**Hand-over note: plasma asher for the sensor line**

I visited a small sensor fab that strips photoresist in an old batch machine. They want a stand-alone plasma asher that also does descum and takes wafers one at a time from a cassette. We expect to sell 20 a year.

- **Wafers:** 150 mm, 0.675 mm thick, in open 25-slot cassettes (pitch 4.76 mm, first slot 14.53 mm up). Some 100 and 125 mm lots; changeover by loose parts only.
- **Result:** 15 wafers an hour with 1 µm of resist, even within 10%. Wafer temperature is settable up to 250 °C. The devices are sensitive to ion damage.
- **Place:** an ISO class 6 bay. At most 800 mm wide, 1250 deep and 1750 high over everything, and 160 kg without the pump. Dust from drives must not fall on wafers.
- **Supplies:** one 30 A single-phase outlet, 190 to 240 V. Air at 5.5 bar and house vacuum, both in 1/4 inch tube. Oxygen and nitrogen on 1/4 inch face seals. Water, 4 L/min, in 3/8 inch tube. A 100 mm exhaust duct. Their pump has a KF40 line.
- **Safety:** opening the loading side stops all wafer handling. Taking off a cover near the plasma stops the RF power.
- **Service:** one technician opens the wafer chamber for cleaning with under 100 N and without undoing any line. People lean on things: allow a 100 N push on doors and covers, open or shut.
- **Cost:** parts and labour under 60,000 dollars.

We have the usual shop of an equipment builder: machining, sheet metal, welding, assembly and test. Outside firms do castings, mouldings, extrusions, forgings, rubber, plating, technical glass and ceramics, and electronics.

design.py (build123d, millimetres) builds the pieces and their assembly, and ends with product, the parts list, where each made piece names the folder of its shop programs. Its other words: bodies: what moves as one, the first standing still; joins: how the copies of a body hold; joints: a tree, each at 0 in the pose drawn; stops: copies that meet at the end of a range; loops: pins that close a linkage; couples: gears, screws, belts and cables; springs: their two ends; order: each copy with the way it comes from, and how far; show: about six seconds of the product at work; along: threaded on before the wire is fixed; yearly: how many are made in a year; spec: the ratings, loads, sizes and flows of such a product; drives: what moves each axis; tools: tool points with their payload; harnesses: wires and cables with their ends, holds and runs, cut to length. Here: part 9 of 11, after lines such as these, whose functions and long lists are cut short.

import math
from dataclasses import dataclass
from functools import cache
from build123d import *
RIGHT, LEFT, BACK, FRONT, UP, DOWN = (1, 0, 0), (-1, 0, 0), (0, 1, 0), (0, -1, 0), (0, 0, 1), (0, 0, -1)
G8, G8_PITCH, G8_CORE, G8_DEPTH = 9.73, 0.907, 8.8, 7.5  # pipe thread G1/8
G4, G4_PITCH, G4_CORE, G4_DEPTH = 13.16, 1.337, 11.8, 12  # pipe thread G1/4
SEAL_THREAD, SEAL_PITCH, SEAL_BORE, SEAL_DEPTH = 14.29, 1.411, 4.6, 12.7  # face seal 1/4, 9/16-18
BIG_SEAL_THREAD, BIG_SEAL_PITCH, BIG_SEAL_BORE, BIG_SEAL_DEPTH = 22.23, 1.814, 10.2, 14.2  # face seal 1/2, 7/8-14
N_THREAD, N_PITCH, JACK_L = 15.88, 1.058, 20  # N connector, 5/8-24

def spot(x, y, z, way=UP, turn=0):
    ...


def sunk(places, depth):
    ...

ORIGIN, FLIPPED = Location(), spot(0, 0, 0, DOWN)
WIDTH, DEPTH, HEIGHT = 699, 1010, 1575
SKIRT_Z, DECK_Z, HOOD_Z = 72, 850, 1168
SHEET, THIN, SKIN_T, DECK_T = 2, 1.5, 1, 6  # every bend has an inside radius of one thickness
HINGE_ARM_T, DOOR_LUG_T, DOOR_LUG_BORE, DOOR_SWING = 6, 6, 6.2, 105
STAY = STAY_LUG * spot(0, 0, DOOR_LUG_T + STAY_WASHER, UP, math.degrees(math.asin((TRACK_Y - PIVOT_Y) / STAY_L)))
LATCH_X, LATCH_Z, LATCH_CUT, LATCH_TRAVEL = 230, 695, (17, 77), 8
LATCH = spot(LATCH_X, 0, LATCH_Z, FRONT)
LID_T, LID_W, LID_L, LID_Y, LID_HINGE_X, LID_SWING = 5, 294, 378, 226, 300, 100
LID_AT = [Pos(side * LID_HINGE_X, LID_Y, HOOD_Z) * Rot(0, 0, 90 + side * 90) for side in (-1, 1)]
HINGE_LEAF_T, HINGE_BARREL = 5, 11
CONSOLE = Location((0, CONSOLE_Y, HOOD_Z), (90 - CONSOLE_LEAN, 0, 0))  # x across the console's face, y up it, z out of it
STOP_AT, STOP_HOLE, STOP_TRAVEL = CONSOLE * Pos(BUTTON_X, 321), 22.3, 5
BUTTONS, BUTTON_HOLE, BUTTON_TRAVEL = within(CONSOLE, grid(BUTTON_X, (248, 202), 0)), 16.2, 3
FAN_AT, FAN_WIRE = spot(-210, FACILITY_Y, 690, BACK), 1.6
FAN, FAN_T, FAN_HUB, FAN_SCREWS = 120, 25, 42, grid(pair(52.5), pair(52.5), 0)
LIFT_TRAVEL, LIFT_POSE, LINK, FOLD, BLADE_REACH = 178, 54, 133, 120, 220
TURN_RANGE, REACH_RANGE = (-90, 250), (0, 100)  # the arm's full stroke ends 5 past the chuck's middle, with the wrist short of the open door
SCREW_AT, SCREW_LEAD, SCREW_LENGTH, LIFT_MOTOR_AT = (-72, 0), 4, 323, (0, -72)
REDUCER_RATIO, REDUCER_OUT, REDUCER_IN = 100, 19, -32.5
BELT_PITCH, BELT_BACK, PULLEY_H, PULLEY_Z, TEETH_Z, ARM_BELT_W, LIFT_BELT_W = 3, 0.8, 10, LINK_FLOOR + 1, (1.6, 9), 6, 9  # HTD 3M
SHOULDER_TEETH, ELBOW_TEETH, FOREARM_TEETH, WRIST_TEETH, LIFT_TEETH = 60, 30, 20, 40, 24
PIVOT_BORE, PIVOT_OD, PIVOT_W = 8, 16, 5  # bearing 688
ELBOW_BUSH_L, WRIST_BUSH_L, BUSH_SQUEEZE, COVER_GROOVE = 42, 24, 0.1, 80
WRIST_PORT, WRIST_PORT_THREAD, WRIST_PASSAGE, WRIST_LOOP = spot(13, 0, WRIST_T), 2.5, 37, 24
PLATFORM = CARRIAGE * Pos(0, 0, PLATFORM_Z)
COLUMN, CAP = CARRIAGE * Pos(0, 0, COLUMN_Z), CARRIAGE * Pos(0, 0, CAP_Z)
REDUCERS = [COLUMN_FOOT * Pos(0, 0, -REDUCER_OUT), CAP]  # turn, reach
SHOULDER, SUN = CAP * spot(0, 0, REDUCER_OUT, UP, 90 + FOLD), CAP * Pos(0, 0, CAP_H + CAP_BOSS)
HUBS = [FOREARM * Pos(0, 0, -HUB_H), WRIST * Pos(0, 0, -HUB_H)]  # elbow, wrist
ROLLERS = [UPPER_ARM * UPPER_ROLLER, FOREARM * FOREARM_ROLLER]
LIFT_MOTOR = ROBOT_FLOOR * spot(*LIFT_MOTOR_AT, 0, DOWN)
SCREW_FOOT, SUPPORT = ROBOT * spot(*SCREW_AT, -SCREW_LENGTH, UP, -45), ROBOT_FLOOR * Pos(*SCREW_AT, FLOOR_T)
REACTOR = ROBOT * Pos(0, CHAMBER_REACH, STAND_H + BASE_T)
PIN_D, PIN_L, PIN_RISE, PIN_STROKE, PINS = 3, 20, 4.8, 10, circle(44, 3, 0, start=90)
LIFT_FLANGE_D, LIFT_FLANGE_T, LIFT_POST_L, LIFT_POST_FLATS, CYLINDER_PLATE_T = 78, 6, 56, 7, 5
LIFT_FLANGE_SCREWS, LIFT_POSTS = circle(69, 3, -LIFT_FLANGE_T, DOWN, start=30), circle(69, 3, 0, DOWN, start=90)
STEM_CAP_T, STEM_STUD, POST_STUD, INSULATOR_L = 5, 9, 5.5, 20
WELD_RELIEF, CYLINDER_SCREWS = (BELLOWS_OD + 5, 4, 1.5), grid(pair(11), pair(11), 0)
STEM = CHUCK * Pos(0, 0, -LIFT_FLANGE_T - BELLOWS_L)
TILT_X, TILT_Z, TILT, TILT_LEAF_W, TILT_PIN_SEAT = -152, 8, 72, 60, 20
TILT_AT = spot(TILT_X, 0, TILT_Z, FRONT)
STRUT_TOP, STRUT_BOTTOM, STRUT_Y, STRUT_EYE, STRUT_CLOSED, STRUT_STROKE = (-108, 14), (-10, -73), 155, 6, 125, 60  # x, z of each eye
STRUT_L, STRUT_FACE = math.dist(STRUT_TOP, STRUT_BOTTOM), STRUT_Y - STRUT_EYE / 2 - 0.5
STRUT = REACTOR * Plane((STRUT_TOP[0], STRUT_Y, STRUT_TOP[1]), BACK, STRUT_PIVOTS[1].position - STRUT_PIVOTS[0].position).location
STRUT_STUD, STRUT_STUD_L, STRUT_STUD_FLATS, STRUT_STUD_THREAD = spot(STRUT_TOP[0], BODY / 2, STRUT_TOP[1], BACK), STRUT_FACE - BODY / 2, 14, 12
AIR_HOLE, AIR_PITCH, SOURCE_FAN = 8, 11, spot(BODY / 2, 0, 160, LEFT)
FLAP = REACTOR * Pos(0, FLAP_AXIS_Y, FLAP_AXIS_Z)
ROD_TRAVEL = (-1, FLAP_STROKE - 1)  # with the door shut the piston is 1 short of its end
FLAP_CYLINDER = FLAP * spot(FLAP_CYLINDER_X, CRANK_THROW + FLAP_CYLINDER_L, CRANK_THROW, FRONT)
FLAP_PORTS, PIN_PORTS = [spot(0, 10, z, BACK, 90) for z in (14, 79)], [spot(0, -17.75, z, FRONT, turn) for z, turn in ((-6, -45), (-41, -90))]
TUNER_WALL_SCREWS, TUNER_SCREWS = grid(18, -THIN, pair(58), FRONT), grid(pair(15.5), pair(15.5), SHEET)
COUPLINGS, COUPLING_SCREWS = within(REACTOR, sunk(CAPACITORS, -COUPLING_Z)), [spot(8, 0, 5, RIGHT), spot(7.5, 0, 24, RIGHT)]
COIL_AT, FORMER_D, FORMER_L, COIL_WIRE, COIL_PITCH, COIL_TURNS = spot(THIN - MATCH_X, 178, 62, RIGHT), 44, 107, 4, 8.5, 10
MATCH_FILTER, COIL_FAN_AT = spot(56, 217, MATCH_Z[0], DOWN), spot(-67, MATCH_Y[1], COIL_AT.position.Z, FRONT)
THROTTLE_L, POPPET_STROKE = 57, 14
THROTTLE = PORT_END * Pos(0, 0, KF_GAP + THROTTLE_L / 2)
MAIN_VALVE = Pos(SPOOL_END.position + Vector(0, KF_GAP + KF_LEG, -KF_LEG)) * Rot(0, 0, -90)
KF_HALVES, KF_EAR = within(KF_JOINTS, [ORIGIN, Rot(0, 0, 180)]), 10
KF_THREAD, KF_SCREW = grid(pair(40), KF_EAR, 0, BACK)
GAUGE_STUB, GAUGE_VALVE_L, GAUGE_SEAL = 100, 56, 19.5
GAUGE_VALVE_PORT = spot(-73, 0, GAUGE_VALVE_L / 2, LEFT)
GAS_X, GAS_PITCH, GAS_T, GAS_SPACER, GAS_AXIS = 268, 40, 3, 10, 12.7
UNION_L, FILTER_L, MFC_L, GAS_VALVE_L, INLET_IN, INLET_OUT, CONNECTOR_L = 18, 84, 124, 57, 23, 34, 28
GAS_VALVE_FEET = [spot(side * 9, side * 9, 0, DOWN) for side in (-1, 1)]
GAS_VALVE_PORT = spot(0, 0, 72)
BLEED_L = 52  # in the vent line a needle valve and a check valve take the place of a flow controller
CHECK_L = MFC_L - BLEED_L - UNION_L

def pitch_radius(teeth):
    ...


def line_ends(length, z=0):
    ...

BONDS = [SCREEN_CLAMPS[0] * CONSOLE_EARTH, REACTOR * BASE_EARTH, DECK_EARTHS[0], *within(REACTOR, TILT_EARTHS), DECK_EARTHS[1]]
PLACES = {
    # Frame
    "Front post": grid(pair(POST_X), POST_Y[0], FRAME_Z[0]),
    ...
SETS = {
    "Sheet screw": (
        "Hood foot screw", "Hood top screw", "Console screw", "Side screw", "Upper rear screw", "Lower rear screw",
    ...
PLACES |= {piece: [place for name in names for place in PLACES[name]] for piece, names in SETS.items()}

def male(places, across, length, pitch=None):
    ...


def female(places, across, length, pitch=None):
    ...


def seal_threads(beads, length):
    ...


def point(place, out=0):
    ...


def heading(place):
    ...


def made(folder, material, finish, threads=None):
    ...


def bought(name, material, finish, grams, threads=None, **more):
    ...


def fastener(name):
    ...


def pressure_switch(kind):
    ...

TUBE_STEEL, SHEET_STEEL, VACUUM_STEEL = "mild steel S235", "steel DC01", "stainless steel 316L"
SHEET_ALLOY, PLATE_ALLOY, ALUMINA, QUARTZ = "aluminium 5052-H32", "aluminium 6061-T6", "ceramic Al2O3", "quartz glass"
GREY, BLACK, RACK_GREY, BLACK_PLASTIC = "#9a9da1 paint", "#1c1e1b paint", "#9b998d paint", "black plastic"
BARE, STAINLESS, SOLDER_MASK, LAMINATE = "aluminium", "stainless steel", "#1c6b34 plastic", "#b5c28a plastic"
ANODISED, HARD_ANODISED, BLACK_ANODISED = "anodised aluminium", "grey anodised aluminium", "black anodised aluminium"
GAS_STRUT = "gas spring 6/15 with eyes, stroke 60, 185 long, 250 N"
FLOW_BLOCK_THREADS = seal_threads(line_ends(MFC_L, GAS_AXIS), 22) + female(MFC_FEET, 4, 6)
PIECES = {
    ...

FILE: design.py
    "Elbow bush": bought(f"PTFE sleeve 2.6 x 1.8, cut {ELBOW_BUSH_L} long", "PTFE", "white plastic", 0.28),
    "Wrist bush": bought(f"PTFE sleeve 2.6 x 1.8, cut {WRIST_BUSH_L} long", "PTFE", "white plastic", 0.16),
    "Wrist fitting": bought("compression fitting M3 for tube 1.6, with seal", "stainless steel", STAINLESS, 1.1, male([ORIGIN], 3, WRIST_PORT_THREAD)),
    "Blade": made("blade", ALUMINA, "white ceramic"),
    "Blade strip": made("blade_strip", ALUMINA, "white ceramic"),
    "Blade seal": {"bought": "ORING 3x1", "material": "silicone"},
    "Blade clamp": made("blade_clamp", PLATE_ALLOY, ANODISED),
    # Stations
    "Stand": made("stand", PLATE_ALLOY, ANODISED),
    "Cassette plate": made("cassette_plate", PLATE_ALLOY, ANODISED),
    "Aligner": made("aligner", PLATE_ALLOY, HARD_ANODISED),
    "Cassette": bought("wafer cassette 150 mm, 25 slots", "PP", "#2f4f9a plastic", 260, prop=True),
    "Wafer": bought("silicon wafer 150 mm", "crystal silicon", "chrome", 27, prop=True),
    # Reactor: base, chuck and pin lift
    "Base plate": made("base_plate", PLATE_ALLOY, HARD_ANODISED),
    "Water plug": bought("screw plug G1/4 with seal", "stainless steel", STAINLESS, 15, male([ORIGIN], G4, 9, G4_PITCH)),
    "Water fitting": bought("push-in fitting G1/8 for tube 9.53", "stainless steel", STAINLESS, 24, male([ORIGIN], G8, 6, G8_PITCH)),
    "Chuck ring": made("chuck_ring", "ceramic ZrO2", "white ceramic"),
    "Chuck seal": bought("O-ring 144.5 x 3.5, FFKM", "rubber FFKM", "black rubber", 9),
    "Chuck": made("chuck", PLATE_ALLOY, HARD_ANODISED),
    "Chuck spring": bought("stack of disc springs 12 x 4.2 x 0.6, 17 sets of 3, free length 37.4", "stainless steel", STAINLESS, 24),
    "Chuck screw": fastener("ISO4762 M4x80"),
    "Heater": bought("tubular ring heater 230 V 750 W, 8 square", "stainless steel", STAINLESS, 110),
    "Heater clamp": made("heater_clamp", "stainless steel 304", STAINLESS),
    "Small cap screw": fastener("ISO4762 M3x8"),
    "Chuck earth lug": bought("nickel ring terminal M4 for 2.5 mm2, 650 C", "nickel", "nickel", 2),
    "Thermocouple": bought("thermocouple type K, sheath 3, M6", "stainless steel", STAINLESS, 10, male([ORIGIN], 6, 7)),
    "Thermostat": bought("thermal cut-out 280 C, 250 V 10 A, stud M4", "ceramic steatite", "white ceramic", 12, male([ORIGIN], 4, 6)),
    "Heater terminal": bought("porcelain terminal block, 3 poles, 450 V 16 A", "ceramic", "white ceramic", 31),
    "Lift pin": made("lift_pin", ALUMINA, "white ceramic"),
    "Locator pin": made("locator_pin", ALUMINA, "white ceramic"),
    "Pin carrier": made("pin_carrier", PLATE_ALLOY, HARD_ANODISED),
    "Carrier screw": bought("vented countersunk screw M4 x 12", "stainless steel", STAINLESS, 1.3, male([Pos(0, 0, -2.5)], 4, 9.5)),
    "Lift flange": made("lift_flange", VACUUM_STEEL, STAINLESS, female(sunk(LIFT_POSTS, -LIFT_FLANGE_T), 4, LIFT_FLANGE_T)),
    "Lift seal": bought("O-ring 55.5 x 2.5, FFKM", "rubber FFKM", "black rubber", 1.8),
    "Bellows": made("bellows", VACUUM_STEEL, STAINLESS),

    "Lift stem": made("lift_stem", VACUUM_STEEL, STAINLESS, male([Pos(0, 0, -STEM_CAP_T)], 6, STEM_STUD)),
    "Bellows insulator": made("bellows_insulator", "ceramic machinable", "white ceramic", female([ORIGIN], 6, INSULATOR_L)),
    "Insulator stud": fastener("ROD M6x16"),
    "Lift post": made("lift_post", "stainless steel 304", STAINLESS, male([ORIGIN], 4, POST_STUD) + female([Pos(0, 0, LIFT_POST_L)], 4, 9)),
    "Cylinder plate": made("cylinder_plate", PLATE_ALLOY, ANODISED),
    "Cylinder plate screw": fastener("ISO10642 M4x12"),
    "Pin cylinder body": bought("compact air cylinder 20 x 10, with reed switches", "aluminium", BARE, 130,
        female(CYLINDER_SCREWS, 5, 10) + female(PIN_PORTS, 5, 4.5)),
    "Pin cylinder rod": bought("compact air cylinder 20 x 10, with reed switches", "stainless steel", STAINLESS, 23, female([Pos(0, 0, 6)], 6, 8)),
    "Pin cylinder screw": fastener("ISO10642 M5x12"),
    "Liner ring": made("liner_ring", ALUMINA, "white ceramic"),
    "Pump ring": made("pump_ring", PLATE_ALLOY, HARD_ANODISED),
    "Swing clamp": made("swing_clamp", "stainless steel 304", STAINLESS),
    "Dowel": {"bought": "ISO2338 3x12"},
    "Tilt block": made("tilt_block", "stainless steel 304", STAINLESS),
    "Tilt block screw": fastener("ISO4762 M5x25"),
    "Tilt pin": {"bought": "ISO2338 8x100"},
    # Reactor: chamber, source and door
    "Chamber body": made("chamber_body", PLATE_ALLOY, HARD_ANODISED),
    "Body seal": {"bought": "ORING 220.5x3.5", "material": "silicone"},
    "Tilt leaf": made("tilt_leaf", PLATE_ALLOY, HARD_ANODISED),
    "Strut stud": made("strut_stud", "stainless steel 304", STAINLESS, male([ORIGIN], 8, STRUT_STUD_THREAD)),
    "Strut foot": made("strut_foot", PLATE_ALLOY, ANODISED),
    "Strut tube": bought(GAS_STRUT, "steel", BLACK, 53),
    "Strut rod": bought(GAS_STRUT, "steel", "chrome", 27),
    "Strut pivot": bought("shoulder screw 6 x 7, M5", "stainless steel", STAINLESS, 5, male([ORIGIN], 5, 8)),
    "Baffle retainer": made("baffle_retainer", PLATE_ALLOY, HARD_ANODISED),
    "Showerhead": made("showerhead", QUARTZ, "clear"),
    "Baffle ring": made("baffle_ring", QUARTZ, "clear"),
    "Diffuser": made("diffuser", QUARTZ, "clear"),
    "Baffle screw": bought("vented cap screw M4 x 20", "stainless steel", STAINLESS, 2.6, male([ORIGIN], 4, 20)),
    "Bell jar": made("bell_jar", QUARTZ, "clear"),
    "Jar seal": {"bought": "ORING 176x3.5", "material": "silicone"},
    "Jar cushion": made("jar_cushion", "PTFE", "white plastic"),
    "Jar stud": fastener("ROD M6x25"),
    "Jar post": made("jar_post", "G10 laminate", LAMINATE),
    "Jar retainer": made("jar_retainer", "G10 laminate", LAMINATE),
    "Jar pad": made("jar_pad", "silicone", "red rubber"),
    "Jar screw": fastener("ISO4762 M6x25"),
    "Gas cap": bought("quick coupling elbow for tube 12.7, clamps with an O-ring", "stainless steel 316L", STAINLESS, 60),
    "Gas cap seal": bought("quick coupling elbow for tube 12.7, clamps with an O-ring", "silicone", "red rubber", 0.3),
    "Electrode band": made("electrode_band", SHEET_ALLOY, BARE),
    "Electrode finger": made("electrode_finger", SHEET_ALLOY, BARE),
    "Finger rivet": {"bought": "RIVET 2.5x2.7", "finish": BARE},
    "Earth band": made("earth_band", SHEET_ALLOY, BARE),
    "Band screw": bought("shoulder screw 5 x 25, M4", "stainless steel", STAINLESS, 5.8, male([ORIGIN], 4, 6)),
    "Band spring": made("band_spring", "stainless steel 304", STAINLESS),
    "Earth strap": made("earth_strap", "copper", "silver"),
    "RF shield": made("rf_shield", SHEET_ALLOY, BARE),
    "Wafer door": made("wafer_door", PLATE_ALLOY, HARD_ANODISED),
    "Door seal": bought("O-ring 123 x 3.5, silicone", "silicone", "red rubber", 4.6),
    "Door shaft": made("door_shaft", "stainless steel 304", STAINLESS),
    "Door carrier": made("door_carrier", SHEET_ALLOY, ANODISED),
    "Float screw": bought("shoulder screw 5 x 6, M4", "stainless steel", STAINLESS, 2.6, male([ORIGIN], 4, 4)),
    "Float ring": {"bought": "ORING 5x1.8", "material": "silicone"},
    "Door bearing": made("door_bearing", "PEEK", "#b8a888 plastic"),
    "Door bearing screw": fastener("ISO4762 M4x30"),
    "Door crank": made("door_crank", "stainless steel 304", STAINLESS),
    "Crank pin": {"bought": "ISO2338 2.5x16"},
    "Door cylinder body": bought("round air cylinder 16 x 25, rear pivot, with reed switches", "aluminium", BARE, 74, female(FLAP_PORTS, 5, 5)),
    "Door cylinder rod": bought("round air cylinder 16 x 25, rear pivot, with reed switches", "stainless steel", STAINLESS, 28,
        male([spot(0, 0, 105, DOWN)], 6, 16)),
    "Rod end": bought("rod end 6, female M6, PTFE lined", "steel", "zinc steel", 22, female([spot(0, 0, -30, DOWN)], 6, 15)),
    "Rod nut": fastener("ISO4035 M6"),
    "Rod pivot": bought("shoulder screw 6 x 10, M5", "stainless steel", STAINLESS, 5, male([ORIGIN], 5, 6)),
    "Cylinder pivot": bought("shoulder screw 6 x 20, M5", "stainless steel", STAINLESS, 7, male([ORIGIN], 5, 8)),
    "Cylinder spacer": bought("spacer sleeve 10 x 6.1 x 6", "PA6", "white plastic", 0.4),
    "Speed controller": bought("speed controller elbow M5 for tube 4", "brass", "nickel", 7, male([ORIGIN], 5, 3.5)),
    # Matching box
    "Match box": made("match_box", SHEET_ALLOY, BARE),
    "Match cover": made("match_cover", SHEET_ALLOY, BARE),
    "Coil fan frame": bought("fan 60 x 15 with brushless motor, 24 V 2 W", "PBT-GF30", BLACK_PLASTIC, 32),
    "Coil fan rotor": bought("fan 60 x 15 with brushless motor, 24 V 2 W", "PBT-GF30", BLACK_PLASTIC, 13),
    "Fan tapping screw": bought("self-tapping fan screw 5 x 10", "steel", "nickel", 1.6, male([ORIGIN], 5, 10, -1.6)),
    "Chamber handle screw": fastener("ISO7380 M5x8"),
    "Tuner wall": made("tuner_wall", SHEET_ALLOY, BARE),
    "Capacitor stator": bought("air variable capacitor 20 to 500 pF, 2 kV", "aluminium", BARE, 215, female(sunk(TUNER_SCREWS, SHEET), 3, 5)),
    "Capacitor rotor": bought("air variable capacitor 20 to 500 pF, 2 kV", "aluminium", BARE, 65),
    "Tune capacitor stator": bought("air variable capacitor 8 to 64 pF, 6 kV", "aluminium", BARE, 170, female(sunk(TUNER_SCREWS, SHEET), 3, 5)),
    "Tune capacitor rotor": bought("air variable capacitor 8 to 64 pF, 6 kV", "aluminium", BARE, 40),
    "Stepper case": bought("stepper motor 42 x 34, 0.26 N m, 24 V, with potentiometer", "steel", "black paint", 233, female(sunk(TUNER_SCREWS, SHEET), 3, 4.5)),
    "Stepper shaft": bought("stepper motor 42 x 34, 0.26 N m, 24 V, with potentiometer", "steel", "bright steel", 7),
    "Tuner coupling": made("tuner_coupling", "PEEK", "#b8a888 plastic"),
    "Coupling set screw": fastener("ISO4026 M3x5"),
    "Coil former": made("coil_former", "PTFE", "white plastic"),
    "Match coil": made("match_coil", "copper", "silver"),
    "Coil comb": made("coil_comb", "PTFE", "white plastic"),
    "RF jack": bought("bulkhead N jack, 50 ohm", "brass", "nickel", 35, male([ORIGIN], N_THREAD, 8, N_PITCH)
        + male([Pos(0, 0, JACK_L)], N_THREAD, 12, N_PITCH)),
    "RF plug": bought("angled N plug for RG-400 cable", "brass", "nickel", 55, female([spot(0, 0, -8, DOWN)], N_THREAD, 8, N_PITCH)),
    "RF bush": bought("feedthrough bush 5/8-24, bore 3.2, 5 kV", "PTFE", "white plastic", 7, male([ORIGIN], N_THREAD, 9, N_PITCH)),
    "Jack nut": bought("panel nut 5/8-24", "brass", "nickel", 3, female([Pos(0, 0, 3)], N_THREAD, 3, N_PITCH)),
    "Match filter": bought("feedthrough filter 5/8-24, four ways of 1 nF, 100 V", "brass", "nickel", 18, male([ORIGIN], N_THREAD, 8, N_PITCH)),
    "Match partition": made("match_partition", SHEET_ALLOY, BARE),
    "Padder": bought("ceramic RF capacitor 750 pF, 5 kV, 15 A", "ceramic", "white ceramic", 28, female([FLIPPED], 4, 8)),
    "Match board": made("match_board", "FR4", SOLDER_MASK),
    # Vacuum line
    "Port flange": made("port_flange", VACUUM_STEEL, STAINLESS),
    "Port seal": {"bought": "ORING 46x3", "material": "silicone"},
    "Port screw": fastener("ISO4762 M5x16"),
    "Port tube": made("port_tube", VACUUM_STEEL, STAINLESS),
    "KF stub": made("kf_stub", VACUUM_STEEL, STAINLESS),
    "Spool tube": made("spool_tube", VACUUM_STEEL, STAINLESS),
    "Centering ring": bought("centering ring KF40 with O-ring", "stainless steel", STAINLESS, 6),
    "Centering seal": bought("centering ring KF40 with O-ring", "rubber FKM", "black rubber", 5.4),
    "KF clamp": bought("half of a bolted clamping collar for KF40", "aluminium", BARE, 42, female([KF_THREAD], 5, KF_EAR - 0.5)),
    "KF screw": fastener("ISO4762 M5x20"),
    "Throttle body": bought("butterfly throttle valve KF40 with stepper motor, 24 V", "stainless steel", STAINLESS, 850),
    "Throttle vane": bought("butterfly throttle valve KF40 with stepper motor, 24 V", "stainless steel", STAINLESS, 35),
    "Vacuum elbow": bought("elbow KF40", "stainless steel", STAINLESS, 300),
    "Pipe rest": made("pipe_rest", PLATE_ALLOY, BARE),
    "Main valve body": bought("angle valve KF40 with air cylinder and return spring, stroke 14", "aluminium", BARE, 270),
    "Main valve actuator": bought("angle valve KF40 with air cylinder and return spring, stroke 14", "aluminium", ANODISED, 361),
    "Main valve poppet": bought("angle valve KF40 with air cylinder and return spring, stroke 14", "stainless steel", STAINLESS, 140),
    "Gauge adapter": bought("adapter G1/4 with O-ring groove to face seal 1/2 male, 100 long", "stainless steel 316L", STAINLESS, 140,
        male([ORIGIN], G4, 10, G4_PITCH) + male([Pos(0, 0, GAUGE_STUB)], BIG_SEAL_THREAD, 19, BIG_SEAL_PITCH)),
    "Gauge seal": {"bought": "ORING 17x2.5", "material": "silicone"},
    "Gauge valve": bought("bellows valve, face seal 1/2 female, air to open", "stainless steel 316L", STAINLESS, 480,
        female([spot(0, 0, -BIG_SEAL_DEPTH, DOWN), Pos(0, 0, GAUGE_VALVE_L + BIG_SEAL_DEPTH)], BIG_SEAL_THREAD, BIG_SEAL_DEPTH, BIG_SEAL_PITCH)
        + female([GAUGE_VALVE_PORT], 5, 5)),
    "Gauge": bought("capacitance gauge 10 torr, face seal 1/2, 24 V", "stainless steel", STAINLESS, 340, male([FLIPPED], BIG_SEAL_THREAD, 19, BIG_SEAL_PITCH)),
    "Vacuum switch": pressure_switch("absolute pressure switch, closes under 15 mbar"),
    "Atmosphere switch": pressure_switch("differential pressure switch, closes 5 mbar under the room's pressure"),
    # Gas panel
    "Gas plate": made("gas_plate", SHEET_ALLOY, ANODISED),
    "Gas plate spacer": bought("aluminium spacer 10 x 4.3 x 10", "aluminium", BARE, 1.7),
    "Gas inlet": bought("bulkhead union, face seal 1/4 male", "stainless steel 316L", STAINLESS, 60, seal_threads([spot(0, 0, -INLET_IN, DOWN)], 15.7)
        + seal_threads([Pos(0, 0, INLET_OUT)], INLET_OUT)),
    "Inlet nut": bought("panel nut 9/16-18", "stainless steel", STAINLESS, 5, female([Pos(0, 0, 4)], SEAL_THREAD, 4, SEAL_PITCH)),
    "Gas union": bought("swivel union, face seal 1/4 female, with gaskets", "stainless steel 316L", STAINLESS, 58,
        female(line_ends(UNION_L + 2 * SEAL_DEPTH), SEAL_THREAD, SEAL_DEPTH, SEAL_PITCH)),
    "Gas filter": bought("inline gas filter, face seal 1/4 male", "stainless steel 316L", STAINLESS, 111, seal_threads(line_ends(FILTER_L), 19)),
    "Oxygen controller": bought("mass flow controller, oxygen 5 L/min, face seal 1/4 male, 24 V", "stainless steel 316L", STAINLESS, 800, FLOW_BLOCK_THREADS),
    "Nitrogen controller": bought("mass flow controller, nitrogen 0.5 L/min, face seal 1/4 male, 24 V", "stainless steel 316L", STAINLESS, 800,
        FLOW_BLOCK_THREADS),
    "Bleed valve": bought("needle valve with locking knob, face seal 1/4 male", "stainless steel 316L", STAINLESS, 140, seal_threads(line_ends(BLEED_L), 15.7)),
    "Check valve": bought("check valve, opens at 0.07 bar, face seal 1/4 male", "stainless steel 316L", STAINLESS, 80, seal_threads(line_ends(CHECK_L), 15.7)),
    "Gas valve": bought("gas diaphragm valve 1/4, air to open", "stainless steel 316L", STAINLESS, 231,
        seal_threads(line_ends(GAS_VALVE_L, GAS_AXIS - THIN), 14.25) + female(GAS_VALVE_FEET, 5, 6) + female([GAS_VALVE_PORT], 5, 5)),
    "Tube fitting": bought("push-in fitting M5 for tube 4", "brass", "nickel", 4, male([ORIGIN], 5, 3.5)),
    "Valve shim": made("valve_shim", SHEET_ALLOY, BARE),
    "Gas manifold": made("gas_manifold", VACUUM_STEEL, STAINLESS),
    "Manifold plug": made("manifold_plug", VACUUM_STEEL, STAINLESS),
    "Gas connector": bought("weld connector, face seal 1/4 male", "stainless steel 316L", STAINLESS, 28, seal_threads([Pos(0, 0, CONNECTOR_L)], 15.7)),
    "Hose end": bought("end of a PFA gas hose, face seal 1/4 female", "stainless steel 316L", STAINLESS, 34,
        female([spot(0, 0, -SEAL_DEPTH, DOWN)], SEAL_THREAD, SEAL_DEPTH, SEAL_PITCH)),
    # Throughout
    "Sheet screw": fastener("ISO7380 M4x8"),
    "Corner screw": fastener("ISO7380 M4x6"),
    "Tuner screw": fastener("ISO7380 M3x6"),
    "Stand screw": fastener("ISO4762 M6x16"),
    "Servo screw": fastener("ISO4762 M4x10"),
    "Arm screw": fastener("ISO10642 M3x10"),
    "Plain nut": fastener("ISO4032 M4"),
    "Rail nut": fastener("ISO4032 M6"),
    "Clinch nut": fastener("CLINCH M4"),
}


# ---------------------------------------------------------------- Bodies, joins and joints

def copies(name):
    """The copies of a piece, or of one set of a standard part."""
    piece, sets = next(((piece, sets) for piece, sets in SETS.items() if name in sets), (name, (name,)))
    before = sum(len(PLACES[other]) for other in sets[:sets.index(name)])
    return [f"{piece}-{before + k + 1}" for k in range(len(PLACES[name]))]


def every(*names):
    """All copies of each piece; a single copy, or a group, stands for itself."""
    return [copy for name in names for copy in (copies(name) if name in PLACES else [name])]


def share(which, count, *names):
    """One of count equal shares of each piece's copies, counted from 1."""
    return [copy for name in names for copy in every(name)[(which - 1) * len(PLACES[name]) // count:which * len(PLACES[name]) // count]]


def first(*names):
    return share(1, 2, *names)


def second(*names):
    return share(2, 2, *names)


def bond(number):
    return share(number, len(BONDS), "Bond lug", "Bond screw")


def place_of(copy):
    name, number = copy.rsplit("-", 1)
    return PLACES[name][int(number) - 1]


def joined(how, host, *names):
    """The copies of each piece are dealt out evenly to the copies of the host."""
    hosts = every(host)
    return [[hosts[k * len(hosts) // len(every(name))], copy, how] for name in names for k, copy in enumerate(every(name))]


def joint(name, kind, on, place, travel=None, axis=None, moves=None, **more):
    return {"name": name, "type": kind, "on": on, "moves": moves or name, "at": point(place), "axis": list(axis or heading(place)),
            **({"range": list(travel)} if travel else {}), **more}


def stop(name, at, *between):
    return {"joint": name, "at": at, "between": list(between)}


def drive(name, case, output, rated, peak, speed, brake=False):
    return {"joint": name, "by": [case, output], "rated": rated, "peak": peak, "speed": speed, "brake": brake}


LID_SET = ("Lid", "Moving leaf", "Lid screw", "Lid nut", "Lid knob", "Knob screw", "Lid magnet")
GEAR_SET = ("Motor cup", "Cup screw", "Reducer housing", "Reducer screw", "Arm servo case", "Arm servo screw")
ROTOR_SET = ("Arm servo shaft", "Input hub", "Hub set screw", "Input screw", "Reducer input")
OUTPUT_SET = ("Reducer output", "Output screw")
POST_SET = ("Hub bearing inner", "Bearing spacer", "Post screw", "Arm cover screw", "Roller eccentric", "Roller bearing inner", "Roller spacer", "Roller screw")
TUNER_SET = ("Tuner coupling", "Coupling set screw", "Stepper shaft")
KF_ENDS = [("KF stub-1", "Throttle body-1"), ("Throttle body-1", "Vacuum elbow-1"), ("Vacuum elbow-1", "KF stub-2"), ("KF stub-3", "Main valve body-1")]
CLAMP_NAMES = ("front left clamp", "rear left clamp", "front right clamp", "rear right clamp")
STRUT_TRAVEL = (round(STRUT_CLOSED - STRUT_L, 1), round(STRUT_CLOSED + STRUT_STROKE - STRUT_L, 1))

BODIES = {
    "frame": ["Deck-1"],
    "door": every("Door", "Door lug", "Latch housing"),
    "latch": every("Latch slider"),
    "door stay": every("Door stay", "Stay washer") + second("Door pivot"),
    "left lid": first(*LID_SET),
    "right lid": second(*LID_SET),
    "stop button": every("Stop head"),
    "on button": ["Button cap-1"],
    "off button": ["Button cap-2"],
    "fan": ["Fan rotor-1"],
    "source fan": ["Fan rotor-2"],
    "coil fan": every("Coil fan rotor"),
    "lift screw": every("Ball screw", "Support rings", "Top bearing inner") + first("Lift pulley", "Pulley set screw"),
    "lift motor": every("Lift servo shaft") + second("Lift pulley", "Pulley set screw"),
    "carriage": every("Lift platform", "Platform screw", "Lift saddle", "Saddle screw", "Guide block", "Ball nut", "Ball nut screw",
                      "Home magnet-1", "Home switch-2", "Home nut-2", "Lead tray", "Lead tray screw", "Loop bracket", "Loop bracket screw")
    + share(3, 3, "Loop clip", "Loop screw") + first(*GEAR_SET),
    "turn motor": first(*ROTOR_SET),
    "column": every("Column", "Column base", "Column cap", "Column screw", "Shoulder pulley", "Shoulder pulley screw",
                    "Home magnet-2", "Home switch-3", "Home nut-3", "Tube bush-4") + first(*OUTPUT_SET) + second(*GEAR_SET),
    "reach motor": second(*ROTOR_SET),
    "upper arm": every("Upper arm", "Upper arm cover", "Shoulder shaft", "Shoulder screw", "Elbow post", "Elbow post screw", "Forearm pulley",
                       "Forearm set screw", "Upper arm belt", "Home magnet-3", "Tube bush-1", "Tube bush-2", "Elbow bush",
                       "Shoulder dowel", "Wall dowel", "Hatch plug") + second(*OUTPUT_SET) + first(*POST_SET),
    "forearm": every("Forearm", "Forearm cover", "Elbow pulley", "Elbow screw", "Wrist post", "Forearm belt", "Wrist bush", "Tube bush-5", "Tube bush-6")
    + first("Hub bearing outer") + second(*POST_SET),
    "upper arm roller": ["Roller bearing outer-1"],
    "forearm roller": ["Roller bearing outer-2"],
    "hand": every("Wrist", "Wrist pulley", "Wrist screw", "Wrist plug", "Wrist fitting", "Blade", "Blade strip", "Blade clamp", "Blade screw",
                  "Blade seal", "Tube bush-3", "Wafer-1") + second("Hub bearing outer"),
    "pins": every("Pin carrier", "Lift pin", "Carrier screw", "Lift stem", "Bellows insulator", "Insulator stud", "Pin cylinder rod"),
    **{name: [copy] for name, copy in zip(CLAMP_NAMES, every("Swing clamp"))},
    "chamber": every(
        "Chamber body", "Jar cushion", "Tilt leaf", "Tilt leaf screw", "Baffle retainer", "Showerhead", "Baffle ring", "Diffuser", "Baffle screw",
        "Bell jar", "Jar seal", "Jar stud", "Jar post", "Jar retainer", "Jar pad", "Jar screw", "Gas cap", "Electrode band", "Electrode finger",
        "Finger rivet", "Earth band", "Band spring", "Band screw", "Band nut", "Earth strap", "Strap screw", "Strap nut", "RF shield", "Shield screw",
        "Gas cap seal", "Fan frame-2", "Coil fan frame", "Fan tapping screw", "Match partition", "Padder", "Padder screw", "Door bearing",
        "Door bearing screw", "Cylinder pivot", "Cylinder spacer", "Match box", "Match screw", "Match clinch nut", "Match cover", "Match cover screw",
        "Tuner wall", "Tuner wall screw", "Capacitor stator", "Capacitor screw", "Stepper case", "Stepper screw", "Coil former", "Former screw",
        "Match coil", "Coil comb", "Comb screw", "Tuner clinch nut", "RF jack", "Jack nut", "RF plug-2", "Match filter", "Match board",
        "Match standoff", "Match board screw", "RF bush", "Short handle-3", "Chamber handle screw", "Chamber tie base", "Strut stud", "Strut pivot-1",
        "Tune capacitor stator", "Coax post", "Coax clip", "Coax clip screw", *bond(5)),
    "strut tube": every("Strut tube"),
    "strut rod": every("Strut rod"),
    "wafer door": every("Wafer door", "Door seal", "Door shaft", "Wafer door screw", "Door crank", "Crank pin", "Rod pivot", "Door carrier",
                        "Float screw", "Float ring"),
    "door cylinder": every("Door cylinder body") + second("Speed controller"),
    "door rod": every("Door cylinder rod", "Rod end", "Rod nut"),
    "load capacitor": every("Capacitor rotor") + first(*TUNER_SET),
    "tune capacitor": every("Tune capacitor rotor") + second(*TUNER_SET),
    "throttle": every("Throttle vane"),
    "main valve": every("Main valve poppet"),
}

JOINS = [
    *joined("weld", "Front post", "Side rail"), *joined("weld", "Rear post", "Side rail"),
    *[[rail, post, "weld"] for which, name in ((1, "Front post"), (3, "Rear post")) for rail in share(which, 3, "Cross rail") for post in every(name)],
    *[[share(2, 3, "Cross rail")[k % 2], rail, "weld"] for k, rail in enumerate(every("Side rail"))],
    *joined("weld", "Cross rail-1", *first("Foot plate")), *joined("weld", "Cross rail-5", *second("Foot plate")),
    *joined("weld", "Side rail-1", "Foot plate-1", "Foot plate-3"), *joined("weld", "Side rail-3", "Foot plate-2", "Foot plate-4"),
    *joined("weld", "Front post-1", "Hinge arm"), *joined("weld", "Cross rail-2", "Stay track"),
    *joined("weld", "Rack frame", "Front post", "Latch keeper"),
    *joined("weld", "Facility rail", "Rear post"), *joined("weld", "Facility plate", "Rear post", "Facility rail", "Cross rail-6", "Valve bracket"),
    *joined("weld", "Left skin", *first("Front post", "Rear post", "Side rail")),
    *joined("weld", "Right skin", *second("Front post", "Rear post", "Side rail")),
    *[[nut, "Right skin-1" if place_of(nut).position.X > 0 else "Left skin-1", "press"] for nut in every("Skin clinch nut")],
    *joined("snap", "Right skin", "Round socket", "Flat socket"), *joined("snap", "Access panel", "Recessed pull"),
    *joined("press", "Rack frame", "Rack clinch nut"), *joined("press", "Floor pan", "Pan clinch nut"), *joined("snap", "Deck", "Deck grommet"),
    *joined("weld", "Door", "Door lug"), *joined("snap", "Door", "Latch housing"),
    *joined("press", "Hood", "Hood clinch nut"), *joined("glue", "Lid", "Lid magnet"),
    *joined("press", "Console", "Console clinch nut"), *joined("weld", "Console", "Screen bar"), *joined("clamp", "Stop body", "Stop contacts"),
    *joined("glue", "Left upper side", "Cover magnet-1"), *joined("glue", "Right upper side", "Cover magnet-2"),
    *joined("press", "Bulkhead", "Bulkhead clinch nut"),
    *joined("press", "Left corner post", *first("Corner clinch nut")), *joined("press", "Right corner post", *second("Corner clinch nut")),
    *joined("press", "Upper rear panel", "Exhaust clinch nut"), *joined("glue", "Upper rear panel", "Cover magnet-3"),
    *joined("press", "Generator tray", "Tray clinch nut"), *joined("press", "Generator angle", "Angle clinch nut"),
    *joined("weld", "Power panel", "Chassis stud"), *joined("snap", "Power panel", "Power lamp"), *joined("clamp", "Controller case", "Controller clamp"),
    *joined("press", "Power chassis", "Chassis clinch nut", *second("Earth clinch nut")), *joined("press", "Facility plate", *first("Earth clinch nut")),
    *joined("snap", "DIN rail", "Contactor", "Safety relay", "Terminal", "Earth terminal", "Fuse terminal"),
    *joined("press", "Control panel", "Board standoff", "Duct clinch nut"), *joined("snap", "Control panel", "Control grommet"),
    *joined("snap", "Short duct", "Short duct cover"), *joined("press", "Rack frame", "Stile clinch nut"), *joined("snap", "Bulkhead", "Small grommet"),
    *joined("glue", "Right skin", "Skin tie base"), *joined("glue", "Deck", "Deck tie base"), *joined("glue", "Hood", "Hood tie base"),
    *joined("glue", "Console", "Console tie base"), *joined("glue", "Screen case", "Screen tie base"), *joined("glue", "Chamber body", "Chamber tie base"),
    *[[host, magnet, "glue"] for host, magnet in zip(every("Lift saddle", "Column base", "Upper arm"), every("Home magnet"))],
    *joined("glue", "Lower stop", "Stop buffer-1"), *joined("glue", "Upper stop", "Stop buffer-2"),
    *joined("press", "Shoulder shaft", "Shoulder dowel"), *joined("press", "Upper arm", "Wall dowel"), *joined("press", "Upper arm cover", "Hatch plug"),
    *joined("press", "Ball screw", "Top bearing inner"),
    *joined("press", "Ball screw", "Support rings"),  # a push fit, which the support's lock nut draws against the shoulder
    *joined("press", "Forearm", "Wrist post"), *joined("press", "Roller eccentric", "Roller bearing inner"), *joined("press", "Robot flange", "Column wiper"),
    *[[host, bush, "press"]
      for host, bush in zip(every("Shoulder shaft", "Shoulder shaft", "Wrist", "Motor cup-2", "Forearm cover", "Forearm cover"), every("Tube bush"))],
    *joined("press", "Elbow post", *first("Hub bearing inner")), *joined("press", "Wrist post", *second("Hub bearing inner")),
    *joined("press", "Elbow pulley", *first("Hub bearing outer")), *joined("press", "Wrist pulley", *second("Hub bearing outer")),
    *joined("press", "Elbow post", "Elbow bush"), *joined("press", "Wrist post", "Wrist bush"), *joined("glue", "Blade", "Blade strip"),
    *joined("rests", "Blade", "Wafer-1"),  # vacuum holds it there with 20 N
    *joined("rests", "Cassette plate", "Cassette"), *joined("rests", "Cassette", *every("Wafer")[1:]),
    *joined("rests", "Pin carrier", "Lift pin"), *joined("rests", "Base plate", "Liner ring"), *joined("rests", "Liner ring", "Pump ring"),
    *joined("rests", "Chuck", "Locator pin"), *joined("press", "Base plate", "Clamp stop"),
    *joined("weld", "Lift flange", "Bellows"),  # by laser; the other end is welded to the stem's cap, which moves
    *joined("press", "Tilt pin", "Tilt block"), *joined("press", "Door crank", "Crank pin"),
    *joined("rests", "Baffle retainer", "Showerhead", "Baffle ring", "Diffuser"),
    *joined("clamp", "Bell jar", "Earth band", "Gas cap", "Electrode finger-12"),  # the sprung band draws all 23 fingers on to the jar
    *joined("press", "Match box", "Match clinch nut", "Match standoff"), *joined("weld", "Match box", "Match partition"),  # spot welds along its foot
    *joined("press", "Tuner wall", "Tuner clinch nut"),
    *joined("weld", "Port tube", "Port flange", "KF stub-1"), *joined("weld", "Spool tube", "KF stub-2", "KF stub-3"),
    *joined("press", "Gas cap", "Gas cap seal"),  # the ring is 1 larger than its groove
    *joined("weld", "Gas manifold", "Gas connector", "Manifold plug"),  # TIG under an argon purge, helium tested
    *[[half, end, "clamp"] for k, ends in enumerate(KF_ENDS) for half in share(k + 1, len(KF_ENDS), "KF clamp") for end in ends],
    *joined("clamp", "Main valve body", "Pipe rest"),
]

JOINTS = [
    joint("lift", "slide", "frame", PLATFORM, (-LIFT_POSE, LIFT_TRAVEL - LIFT_POSE), moves="carriage"),
    joint("turn", "hinge", "carriage", COLUMN, TURN_RANGE, moves="column"),
    joint("reach", "hinge", "column", SHOULDER, REACH_RANGE, DOWN, moves="upper arm", after={"wafer door": 90}),
    joint("elbow", "hinge", "upper arm", HUBS[0], (-2 * REACH_RANGE[1], 0), DOWN, moves="forearm"),  # the belts keep elbow and wrist to these ranges
    joint("wrist", "hinge", "forearm", HUBS[1], REACH_RANGE, DOWN, moves="hand"),
    *[joint(f"{arm} roller", "hinge", arm, roller, axis=DOWN) for arm, roller in zip(("upper arm", "forearm"), ROLLERS)],
    joint("lift screw", "hinge", "frame", SCREW_FOOT),
    joint("lift motor", "hinge", "frame", LIFT_MOTOR, axis=UP),
    joint("turn motor", "hinge", "carriage", REDUCERS[0]),
    joint("reach motor", "hinge", "column", REDUCERS[1]),
    joint("pins", "slide", "frame", STEM, (0, PIN_STROKE)),
    *[joint(name, "hinge", "frame", place_of(clamp), (0, 90), axis, holds_by=[bolt, clamp])
      for name, clamp, bolt, axis in zip(CLAMP_NAMES, every("Swing clamp"), every("Clamp bolt"), (DOWN, UP, UP, DOWN))],
    joint("tilt", "hinge", "frame", REACTOR * TILT_AT, (0, TILT), moves="chamber", after=dict.fromkeys(CLAMP_NAMES, 90)),
    joint("strut tube", "hinge", "chamber", STRUT, axis=BACK),  # this hinge, the door cylinder's and the stay's swing only as their loops let them
    joint("strut rod", "slide", "strut tube", STRUT, STRUT_TRAVEL),
    joint("wafer door", "hinge", "chamber", FLAP, (0, 90), RIGHT),
    joint("door cylinder", "hinge", "chamber", FLAP_CYLINDER, axis=RIGHT),
    joint("door rod", "slide", "door cylinder", FLAP_CYLINDER, ROD_TRAVEL),
    joint("load capacitor", "hinge", "chamber", COUPLINGS[0], (-90, 90)),
    joint("tune capacitor", "hinge", "chamber", COUPLINGS[1], (-90, 90)),
    joint("throttle", "hinge", "frame", THROTTLE, (0, 90), RIGHT),
    joint("main valve", "slide", "frame", MAIN_VALVE, (0, POPPET_STROKE)),
    joint("fan", "hinge", "frame", FAN_AT),
    joint("source fan", "hinge", "chamber", REACTOR * SOURCE_FAN),
    joint("coil fan", "hinge", "chamber", REACTOR * COIL_FAN_AT),
    joint("door", "hinge", "frame", place_of("Door pivot-1"), (0, DOOR_SWING), DOWN, after={"latch": LATCH_TRAVEL}),
    joint("door stay", "hinge", "door", STAY),
    joint("latch", "slide", "door", LATCH, (0, LATCH_TRAVEL), UP),
    *[joint(name, "hinge", "frame", lid * spot(0, 0, LID_T + HINGE_BARREL / 2, FRONT), (0, LID_SWING), holds_by=[f"Fixed leaf-{k}", f"Moving leaf-{k}"])
      for name, lid, k in zip(("left lid", "right lid"), LID_AT, (1, 3))],
    joint("stop button", "slide", "frame", STOP_AT * FLIPPED, (0, STOP_TRAVEL)),
    *[joint(name, "slide", "frame", button * FLIPPED, (0, BUTTON_TRAVEL)) for name, button in zip(("on button", "off button"), BUTTONS)],
]

STOPS = [
    stop("lift", -LIFT_POSE, "Ball nut-1", "Stop buffer-1"), stop("lift", LIFT_TRAVEL - LIFT_POSE, "Ball nut-1", "Stop buffer-2"),
    *[stop("pins", at, "Pin cylinder rod-1", "Pin cylinder body-1") for at in (0, PIN_STROKE)],
    *[stop(name, at, clamp, pin) for k, (name, clamp) in enumerate(zip(CLAMP_NAMES, every("Swing clamp")))
        for at, pin in zip((0, 90), share(k + 1, 4, "Clamp stop"))],
    stop("tilt", 0, "Chamber body-1", "Base plate-1"), stop("tilt", TILT, "Tilt leaf-1", "Base plate-1"),
    *[stop("strut rod", at, "Strut rod-1", "Strut tube-1") for at in STRUT_TRAVEL],
    stop("wafer door", 0, "Wafer door-1", "Chamber body-1"),
    *[stop("door rod", at, "Door cylinder rod-1", "Door cylinder body-1") for at in ROD_TRAVEL],
    stop("main valve", 0, "Main valve poppet-1", "Main valve body-1"), stop("main valve", POPPET_STROKE, "Main valve poppet-1", "Main valve actuator-1"),
    stop("door", 0, "Door-1", "Door buffer-1"), stop("door", DOOR_SWING, "Door pivot-4", "Stay track-1"),
    *[stop("latch", at, "Latch slider-1", "Latch housing-1") for at in (0, LATCH_TRAVEL)],
    stop("left lid", 0, "Lid-1", "Hood-1"), stop("left lid", LID_SWING, "Moving leaf-1", "Fixed leaf-1"),
    stop("right lid", 0, "Lid-2", "Hood-1"), stop("right lid", LID_SWING, "Moving leaf-3", "Fixed leaf-3"),
    stop("stop button", STOP_TRAVEL, "Stop head-1", "Stop body-1"),
    stop("on button", BUTTON_TRAVEL, "Button cap-1", "Button body-1"), stop("off button", BUTTON_TRAVEL, "Button cap-2", "Button body-2"),
]

COUPLES = [
    {"follows": "lift screw", "drive": "lift", "ratio": -360 / SCREW_LEAD, "between": ["Ball screw-1", "Ball nut-1"], "unit": True},
    {"follows": "lift motor", "drive": "lift screw", "ratio": 1, "between": ["Lift pulley-2", "Lift pulley-1"], "belt": "Lift belt-1"},
    {"follows": "turn motor", "drive": "turn", "ratio": -REDUCER_RATIO, "between": ["Reducer input-1", "Reducer output-1"], "unit": True},
    {"follows": "reach motor", "drive": "reach", "ratio": -REDUCER_RATIO, "between": ["Reducer input-2", "Reducer output-2"], "unit": True},
    # Each belt rolls on a pulley that stands on the link before, so the blade runs out in a straight line.
    {"follows": "elbow", "drive": "reach", "ratio": -SHOULDER_TEETH / ELBOW_TEETH, "between": ["Elbow pulley-1", "Shoulder pulley-1"],
        "belt": "Upper arm belt-1"},
    {"follows": "wrist", "drive": "elbow", "ratio": -FOREARM_TEETH / WRIST_TEETH, "between": ["Wrist pulley-1", "Forearm pulley-1"], "belt": "Forearm belt-1"},
    {"follows": "upper arm roller", "drive": "elbow", "ratio": -pitch_radius(ELBOW_TEETH) / (PIVOT_OD / 2 + BELT_BACK),
     "between": ["Roller bearing outer-1", "Elbow pulley-1"], "belt": "Upper arm belt-1", "crossed": True},
    {"follows": "forearm roller", "drive": "wrist", "ratio": -pitch_radius(WRIST_TEETH) / (PIVOT_OD / 2 + BELT_BACK),
     "between": ["Roller bearing outer-2", "Wrist pulley-1"], "belt": "Forearm belt-1", "crossed": True},
]

DRIVES = [
    drive("lift", "Lift servo case-1", "Lift servo shaft-1", 400, 1200, 200, brake=True),  # 0.32 N m at 3000 rpm on a lead of 4
    drive("turn", "Arm servo case-1", "Arm servo shaft-1", 7.8, 28, 180),  # the reducer's rating
    drive("reach", "Arm servo case-2", "Arm servo shaft-2", 7.8, 28, 180),
    drive("pins", "Pin cylinder body-1", "Pin cylinder rod-1", 150, 170, 10),  # bore 20 at 4.8 bar
    drive("wafer door", "Door cylinder body-1", "Door cylinder rod-1", 0.35, 0.49, 90),  # bore 16 pulling at 1.7 bar on a throw of 12
    drive("load capacitor", "Stepper case-1", "Stepper shaft-1", 0.13, 0.26, 90),
    drive("tune capacitor", "Stepper case-2", "Stepper shaft-2", 0.13, 0.26, 90),
    drive("throttle", "Throttle body-1", "Throttle vane-1", 0.25, 0.4, 90),
    drive("main valve", "Main valve actuator-1", "Main valve poppet-1", 500, 900, 28),  # bore 50 at 4.8 bar, less its spring
    drive("fan", "Fan frame-1", "Fan rotor-1", 0.008, 0.015, 14400),
    drive("source fan", "Fan frame-2", "Fan rotor-2", 0.008, 0.015, 14400),
    drive("coil fan", "Coil fan frame-1", "Coil fan rotor-1", 0.002, 0.004, 27000),
]


# ---------------------------------------------------------------- Order of assembly

def begin(*names):
    return [{"put": every(*names)}]


def put(way, travel, *names):
    return [{"put": every(*names), "from": list(way), "travel": travel}]


def in_turn(way, travel, *names):
    return [step for name in names for step in put(way, travel, name)]


def routed(path, *names):
    return [{"put": every(*names), "path": [list(move) for move in path]}]


def axial(travel, *names):
    """Piece after piece, each copy along the axis of its own place; a negative travel comes from the far side."""
    steps = []
    for batch in [every(name) for name in names if name in PLACES] + [[name for name in names if name not in PLACES]]:
        ways = {}
        for copy in batch:
            ways.setdefault(tuple(heading(place_of(copy) * (ORIGIN if travel > 0 else FLIPPED))), []).append(copy)
        steps += [step for way, copies in ways.items() for step in put(way, abs(travel), *copies)]
    return steps


def aside(steps, shift, *names):
    return [{**step, "aside": dict.fromkeys(every(*names), list(shift))} for step in steps]


def wound(name):
    return [{"put": every(name), "in_place": "wound"}]


def sequence(*parts):
    return [step for steps in parts for step in steps]


def group(name, *parts):
    return [{"group": name, "steps": sequence(*parts)}]


def gear_motor(name, half):
    return group(
        name, begin(*half("Reducer housing", "Reducer output", "Reducer input")), put(DOWN, 20, *half("Input hub")), axial(20, *half("Input screw")),
        put(DOWN, 60, *half("Motor cup")), axial(20, *half("Reducer screw")), put(DOWN, 40, *half("Arm servo case", "Arm servo shaft")),
        axial(90, *half("Arm servo screw", "Hub set screw")))


def pivot(name, half, wheel):
    lower, upper = zip(half("Hub bearing outer"), half("Hub bearing inner"))
    return group(name, begin(wheel), put(DOWN, 20, *lower), put(UP, 30, *half("Bearing spacer")), put(UP, 20, *upper))


def tensioner(name, half):
    return sequence(group(name, begin(*half("Roller eccentric")), put(DOWN, 20, *half("Roller bearing outer", "Roller bearing inner")),
                          put(DOWN, 20, *half("Roller spacer"))),
                    in_turn(UP, 25, f"@{name}", *half("Roller screw")))


def lid(name, half):
    return group(
        name, begin(*half("Lid")), put(UP, 20, *half("Fixed leaf", "Moving leaf")), axial(25, *half("Lid screw")), axial(15, *half("Lid nut")),
        put(UP, 20, *half("Lid knob")), axial(20, *half("Knob screw", "Lid magnet")))


def from_below(way, travel, *names):
    """In by the open lower rear, up behind the facility plate, and against the way to its place."""
    return routed([[travel * c for c in way], *[(-200, 0, 0)] * (way[2] > 0), (0, 0, -330), (0, 400, 0)], *names)


def kf_joint(number, way, *names):
    halves, screws = (share(number, len(KF_ENDS), name) for name in ("KF clamp", "KF screw"))
    inside, ways = number < len(KF_ENDS), [heading(place_of(screw)) for screw in screws]
    offer, close = from_below if way == DOWN else put, from_below if inside else put
    return sequence(offer(way, 30, f"Centering ring-{number}", f"Centering seal-{number}"), offer(way, 30 if inside else 110, *names),
                    *[close(side, 120 if side[0] else 70, copy) for side, copy in zip(ways * 2, halves + screws)])


COVERED_SCREWS = [every("Guide screw")[k] for k in (1, 2, 8, 9)]  # under the guide blocks
REAR_NUTS = every("Deck nut")[2::3]  # in the notches of the facility plate
FACE, BACKSTAGE = heading(CONSOLE), heading(CONSOLE * FLIPPED)

FRAME_ORDER = sequence(
    begin("Front post-1"), put(RIGHT, 30, *share(1, 3, "Cross rail")), put(RIGHT, 30, "Front post-2"), put(BACK, 30, "Rack frame"),
    axial(10, "Rack clinch nut", "Stile clinch nut"), in_turn(FRONT, 60, "Hinge arm", "Stay track", "Latch keeper"), put(BACK, 30, "Side rail"),
    put(BACK, 520, *share(2, 3, "Cross rail")), put(BACK, 30, "Rear post"), put(BACK, 40, *share(3, 3, "Cross rail")), put(DOWN, 40, "Foot plate"),
    in_turn(BACK, 40, "Facility rail", "Facility plate", "Valve bracket"),
    put(LEFT, 30, "Left skin"), put(RIGHT, 30, "Right skin"), axial(10, "Skin clinch nut", *first("Earth clinch nut")),
    axial(30, "Round socket", "Flat socket", "Skin tie base", "Door buffer"),
    *[axial(30, *every(fixing)[:2]) for fixing in ("Earth screw", "Earth lug", "Earth nut")],
    put(BACK, 50, "Short duct-3"), axial(50, "Stile screw"), put(BACK, 20, "Short duct cover-3"),
    routed([(0, 0, 60), (0, DEPTH, 0)], "Rail sleeve"),
    group("floor pan", begin("Floor pan"), axial(10, "Pan clinch nut"), put(UP, 30, "Computer", "Servo drive", "Valve bank", "Grip valve", "Generator rest"),
          put(UP, 30, "Cord clip", "Short duct-2"), axial(45, "Pan screw", "Short duct cover-2"), axial(10, "Grip sensor")),
    routed([(0, 0, 8), (0, DEPTH, 0)], "@floor pan"), routed([(0, -60, 0), (0, 0, DECK_Z)], "Cable mast"),
    routed([(0, 0, 200), (0, 600, 0)], "Pan bolt"), axial(20, "Pan nut", "Foot lock nut"),
    put(DOWN, 60, "Levelling foot"), axial(30, "Foot nut"),
    axial(40, "Air union", "Air connector", "Air union nut", "Water union", "Water connector", "Water union nut", "Cable gland", "Gland nut"),
    axial(-30, "Flow switch", "Air regulator"), axial(20, "Riser screw", "Trunk clip", "Riser nut"),
    put(FRONT, 30, *first("Fan frame", "Fan rotor")), axial(45, "Fan screw", "Fan guard", "Fan nut"),
    group("deck", begin("Deck"), put(UP, 20, "Stand", "Strut foot"), axial(30, "Stand foot screw", "Deck grommet"),
          axial(30, "Cable hanger", "Hanger screw", "Heater terminal", "Heater terminal screw", "Deck tie base"),
          in_turn(DOWN, 15, *bond(3), *bond(6))),
    put(UP, 30, "@deck"), axial(50, "Deck bolt"), in_turn(DOWN, 60, *[nut for nut in every("Deck nut") if nut not in REAR_NUTS]),
    routed([(0, 0, -10), (0, 60, 0)], *REAR_NUTS))

ROBOT_ORDER = sequence(
    gear_motor("turn drive", first), gear_motor("reach drive", second), pivot("elbow", first, "Elbow pulley"), pivot("wrist", second, "Wrist pulley"),
    group("cap", begin("Column cap"), put(UP, 30, "Home switch-3"), axial(30, "Home nut-3")),
    group("lead tray", begin("Lead tray"), put(UP, 30, "Home switch-2"), axial(30, "Home nut-2")),
    *[group(name.lower(), begin(name), axial(10, magnet)) for name, magnet in zip(("Lift saddle", "Column base"), every("Home magnet"))],
    *[group(name.lower(), begin(name), axial(10, buffer)) for name, buffer in zip(("Lower stop", "Upper stop"), every("Stop buffer"))],
    group("upper arm", begin("Upper arm"), put(DOWN, 50, "Elbow post"), axial(25, "Elbow post screw", "Wall dowel", "Home magnet-3")),
    group("shoulder", begin("Shoulder shaft"), axial(15, "Shoulder dowel")),
    group("column head", begin("@reach drive"), put(UP, 20, "@shoulder"), axial(50, "Tube bush-2", "Tube bush-4"),
          axial(50, "Tube bush-1", *second("Output screw")),
          put(UP, 80, "@cap"), axial(60, *second("Cup screw"))),
    group("lift", begin("Robot spine"), put(FRONT, 30, *first("Guide rail", "Guide block")), put(FRONT, 30, *second("Guide rail", "Guide block")),
          axial(30, *[screw for screw in every("Guide screw") if screw not in COVERED_SCREWS]),
          aside(axial(30, *COVERED_SCREWS), (0, 0, 60), "Guide block"), in_turn(FRONT, 30, "Home switch-1", "Home nut-1", "@lift saddle"),
          axial(20, "Saddle screw"), put(UP, 180, "Lift platform"), axial(30, "Platform screw", "Loop bracket", "Loop bracket screw", "Loop clip", "Loop screw"),
          put(DOWN, 200, "Ball screw", "Ball nut"), axial(30, "Ball nut screw"), put(UP, 350, "Tie rod"),
          put(DOWN, 130, "@lower stop"), put(DOWN, 70, "Support housing", "Support rings"),
          put(DOWN, 60, "Robot floor"), axial(30, "Robot floor screw", "Support screw"),
          group("lift servo", begin("Servo plate"), put(UP, 40, "Lift servo case", "Lift servo shaft"), axial(130, "Lift servo screw")),
          put(DOWN, 140, "@lift servo"), axial(30, "Servo plate screw", "Lift pulley"), axial(8, "Pulley set screw"), wound("Lift belt"),
          put(UP, 320, "@turn drive"), axial(20, *first("Cup screw")), put(UP, 170, "@lead tray"), axial(20, "Lead tray screw"), put(UP, 170, "@column base"),
          axial(20, *first("Output screw")), put(UP, 150, "Column"), put(UP, 200, "@column head"), axial(11, "Column screw"),
          put(UP, 130, "@upper stop"), put(UP, 80, "Top bearing outer", "Top bearing inner"), put(UP, 110, "Robot flange"),
          axial(20, "Upper stop screw"), axial(30, "Robot top screw", "Guard post"),
          put(UP, 110, "Column wiper"), put(DOWN, 20, "Belt guard"), axial(15, "Guard screw"),
          put(RIGHT, 120, "Robot can-1"), put(LEFT, 120, "Robot can-2"), axial(15, "Can screw")),
    put(UP, 420, "@lift"), axial(25, "Robot screw"),
    in_turn(UP, 40, "@upper arm", "Shoulder pulley", "Shoulder pulley screw"), put(UP, 50, "@elbow"), wound("Upper arm belt"),
    put(UP, 40, "Upper arm cover"), axial(20, "Shoulder screw", *first("Arm cover screw")), tensioner("upper arm roller", first), axial(10, "Hatch plug"),
    in_turn(UP, 40, "Forearm", "Elbow screw", "Forearm pulley", "Post screw-1"), axial(10, "Forearm set screw"), axial(60, "Elbow bush"),
    in_turn(UP, 40, "Wrist post", "@wrist", "Post screw-2", "Wrist bush"), wound("Forearm belt"), tensioner("forearm roller", second),
    group("forearm cover", begin("Forearm cover"), put(DOWN, 10, "Tube bush-5", "Tube bush-6")),
    put(UP, 40, "@forearm cover"), axial(20, *second("Arm cover screw")), axial(20, "Wrist", "Wrist screw"), axial(50, "Tube bush-3"),
    axial(20, "Wrist plug", "Wrist fitting"),
    group("blade", begin("Blade"), put(DOWN, 10, "Blade strip")), in_turn(UP, 20, "Blade seal", "@blade", "Blade clamp", "Blade screw"),
    in_turn(UP, 50, "Cassette plate", "Aligner", "Station screw"))

REACTOR_ORDER = sequence(
    group("pin lift", begin("Lift flange"), in_turn(DOWN, 60, "Bellows", "Lift stem", "Bellows insulator", "Insulator stud", "Lift post"),
          in_turn(UP, 20, "Pin carrier", "Carrier screw", "Lift seal"),
          group("pin cylinder", begin("Cylinder plate"), put(DOWN, 20, "Pin cylinder body", "Pin cylinder rod"),
                axial(20, "Pin cylinder screw", *first("Speed controller"))),
          put(DOWN, 30, "@pin cylinder"), axial(60, "Cylinder plate screw")),
    group("chuck", begin("Chuck"), in_turn(DOWN, 50, "Heater", "Heater clamp", "Heater screw", "Chuck earth lug", "Chuck earth screw", "@pin lift"),
          axial(20, "Lift flange screw"), axial(40, "Thermocouple"), axial(15, "Thermostat")),
    group("pump port", begin("Port flange"), in_turn(DOWN, 20, "Port tube", "KF stub-1"), put(UP, 10, "Port seal")),
    group("base", begin("Base plate"), axial(20, "Water plug", *every("Water fitting")[:2]), in_turn(UP, 20, "Chuck seal-1", "Chuck ring", "Chuck seal-2"),
          put(UP, 140, "@chuck"), axial(90, "Chuck spring", "Chuck screw"), put(DOWN, 30, "@pump port"),
          axial(25, "Port screw", "Gauge seal", "Gauge adapter", "Vacuum switch", "Atmosphere switch"),
          in_turn(DOWN, 15, *bond(2)), in_turn(LEFT, 15, *bond(4)),
          in_turn(UP, 60, "Liner ring", "Pump ring", "Lift pin", "Locator pin", "Clamp stop", "Body seal")),
    put(UP, 130, "@base"), axial(40, "Base screw"), in_turn(DOWN, 90, "Gauge valve", "Gauge"), from_below(LEFT, 20, "Tube fitting-4"),
    group("electrode", begin("Electrode band"), put(UP, 40, "Electrode finger"), axial(10, "Finger rivet")),
    group("tuner", begin("Tuner wall-1"), axial(10, *first("Tuner clinch nut")),
          put(LEFT, 30, "Capacitor stator", "Capacitor rotor"), put(LEFT, 30, "Tune capacitor stator", "Tune capacitor rotor"),
          axial(20, "Capacitor screw", "Tuner coupling"),
          group("tuner motors", begin("Tuner wall-2"), axial(10, *second("Tuner clinch nut")), put(RIGHT, 40, *first("Stepper case", "Stepper shaft")),
                put(RIGHT, 40, *second("Stepper case", "Stepper shaft")), axial(15, "Stepper screw")),
          put(RIGHT, 30, "@tuner motors"), axial(10, "Coupling set screw")),
    group("coil", begin("Coil former"), put(RIGHT, FORMER_L, "Match coil"), in_turn(BACK, 25, "Coil comb", "Comb screw")),
    group("match cover", begin("Match cover"), put(BACK, 20, "Coil fan frame", "Coil fan rotor"), axial(20, *share(3, 3, "Fan tapping screw"))),
    group("shield", begin("RF shield"), put(RIGHT, 20, *second("Fan frame", "Fan rotor")), axial(20, *every("Fan tapping screw")[:len(FAN_SCREWS)])),
    group("match box", begin("Match box"), put(BACK, 120, "Match partition"), axial(10, "Match clinch nut"), axial(-20, "Match standoff"),
          axial(25, "RF jack", "RF bush", "Match filter", "Jack nut", "Padder", "Padder screw", "RF plug-2", "Short handle-3"),
          routed([(-12, 0, 0), (0, 120, 0)], "Chamber handle screw"),
          routed([(0, 0, 5), (0, 120, 0)], "Match board"), routed([(0, 0, 30), (0, 120, 0)], "Match board screw"),
          put(BACK, 120, "@tuner"), axial(15, "Tuner wall screw")),
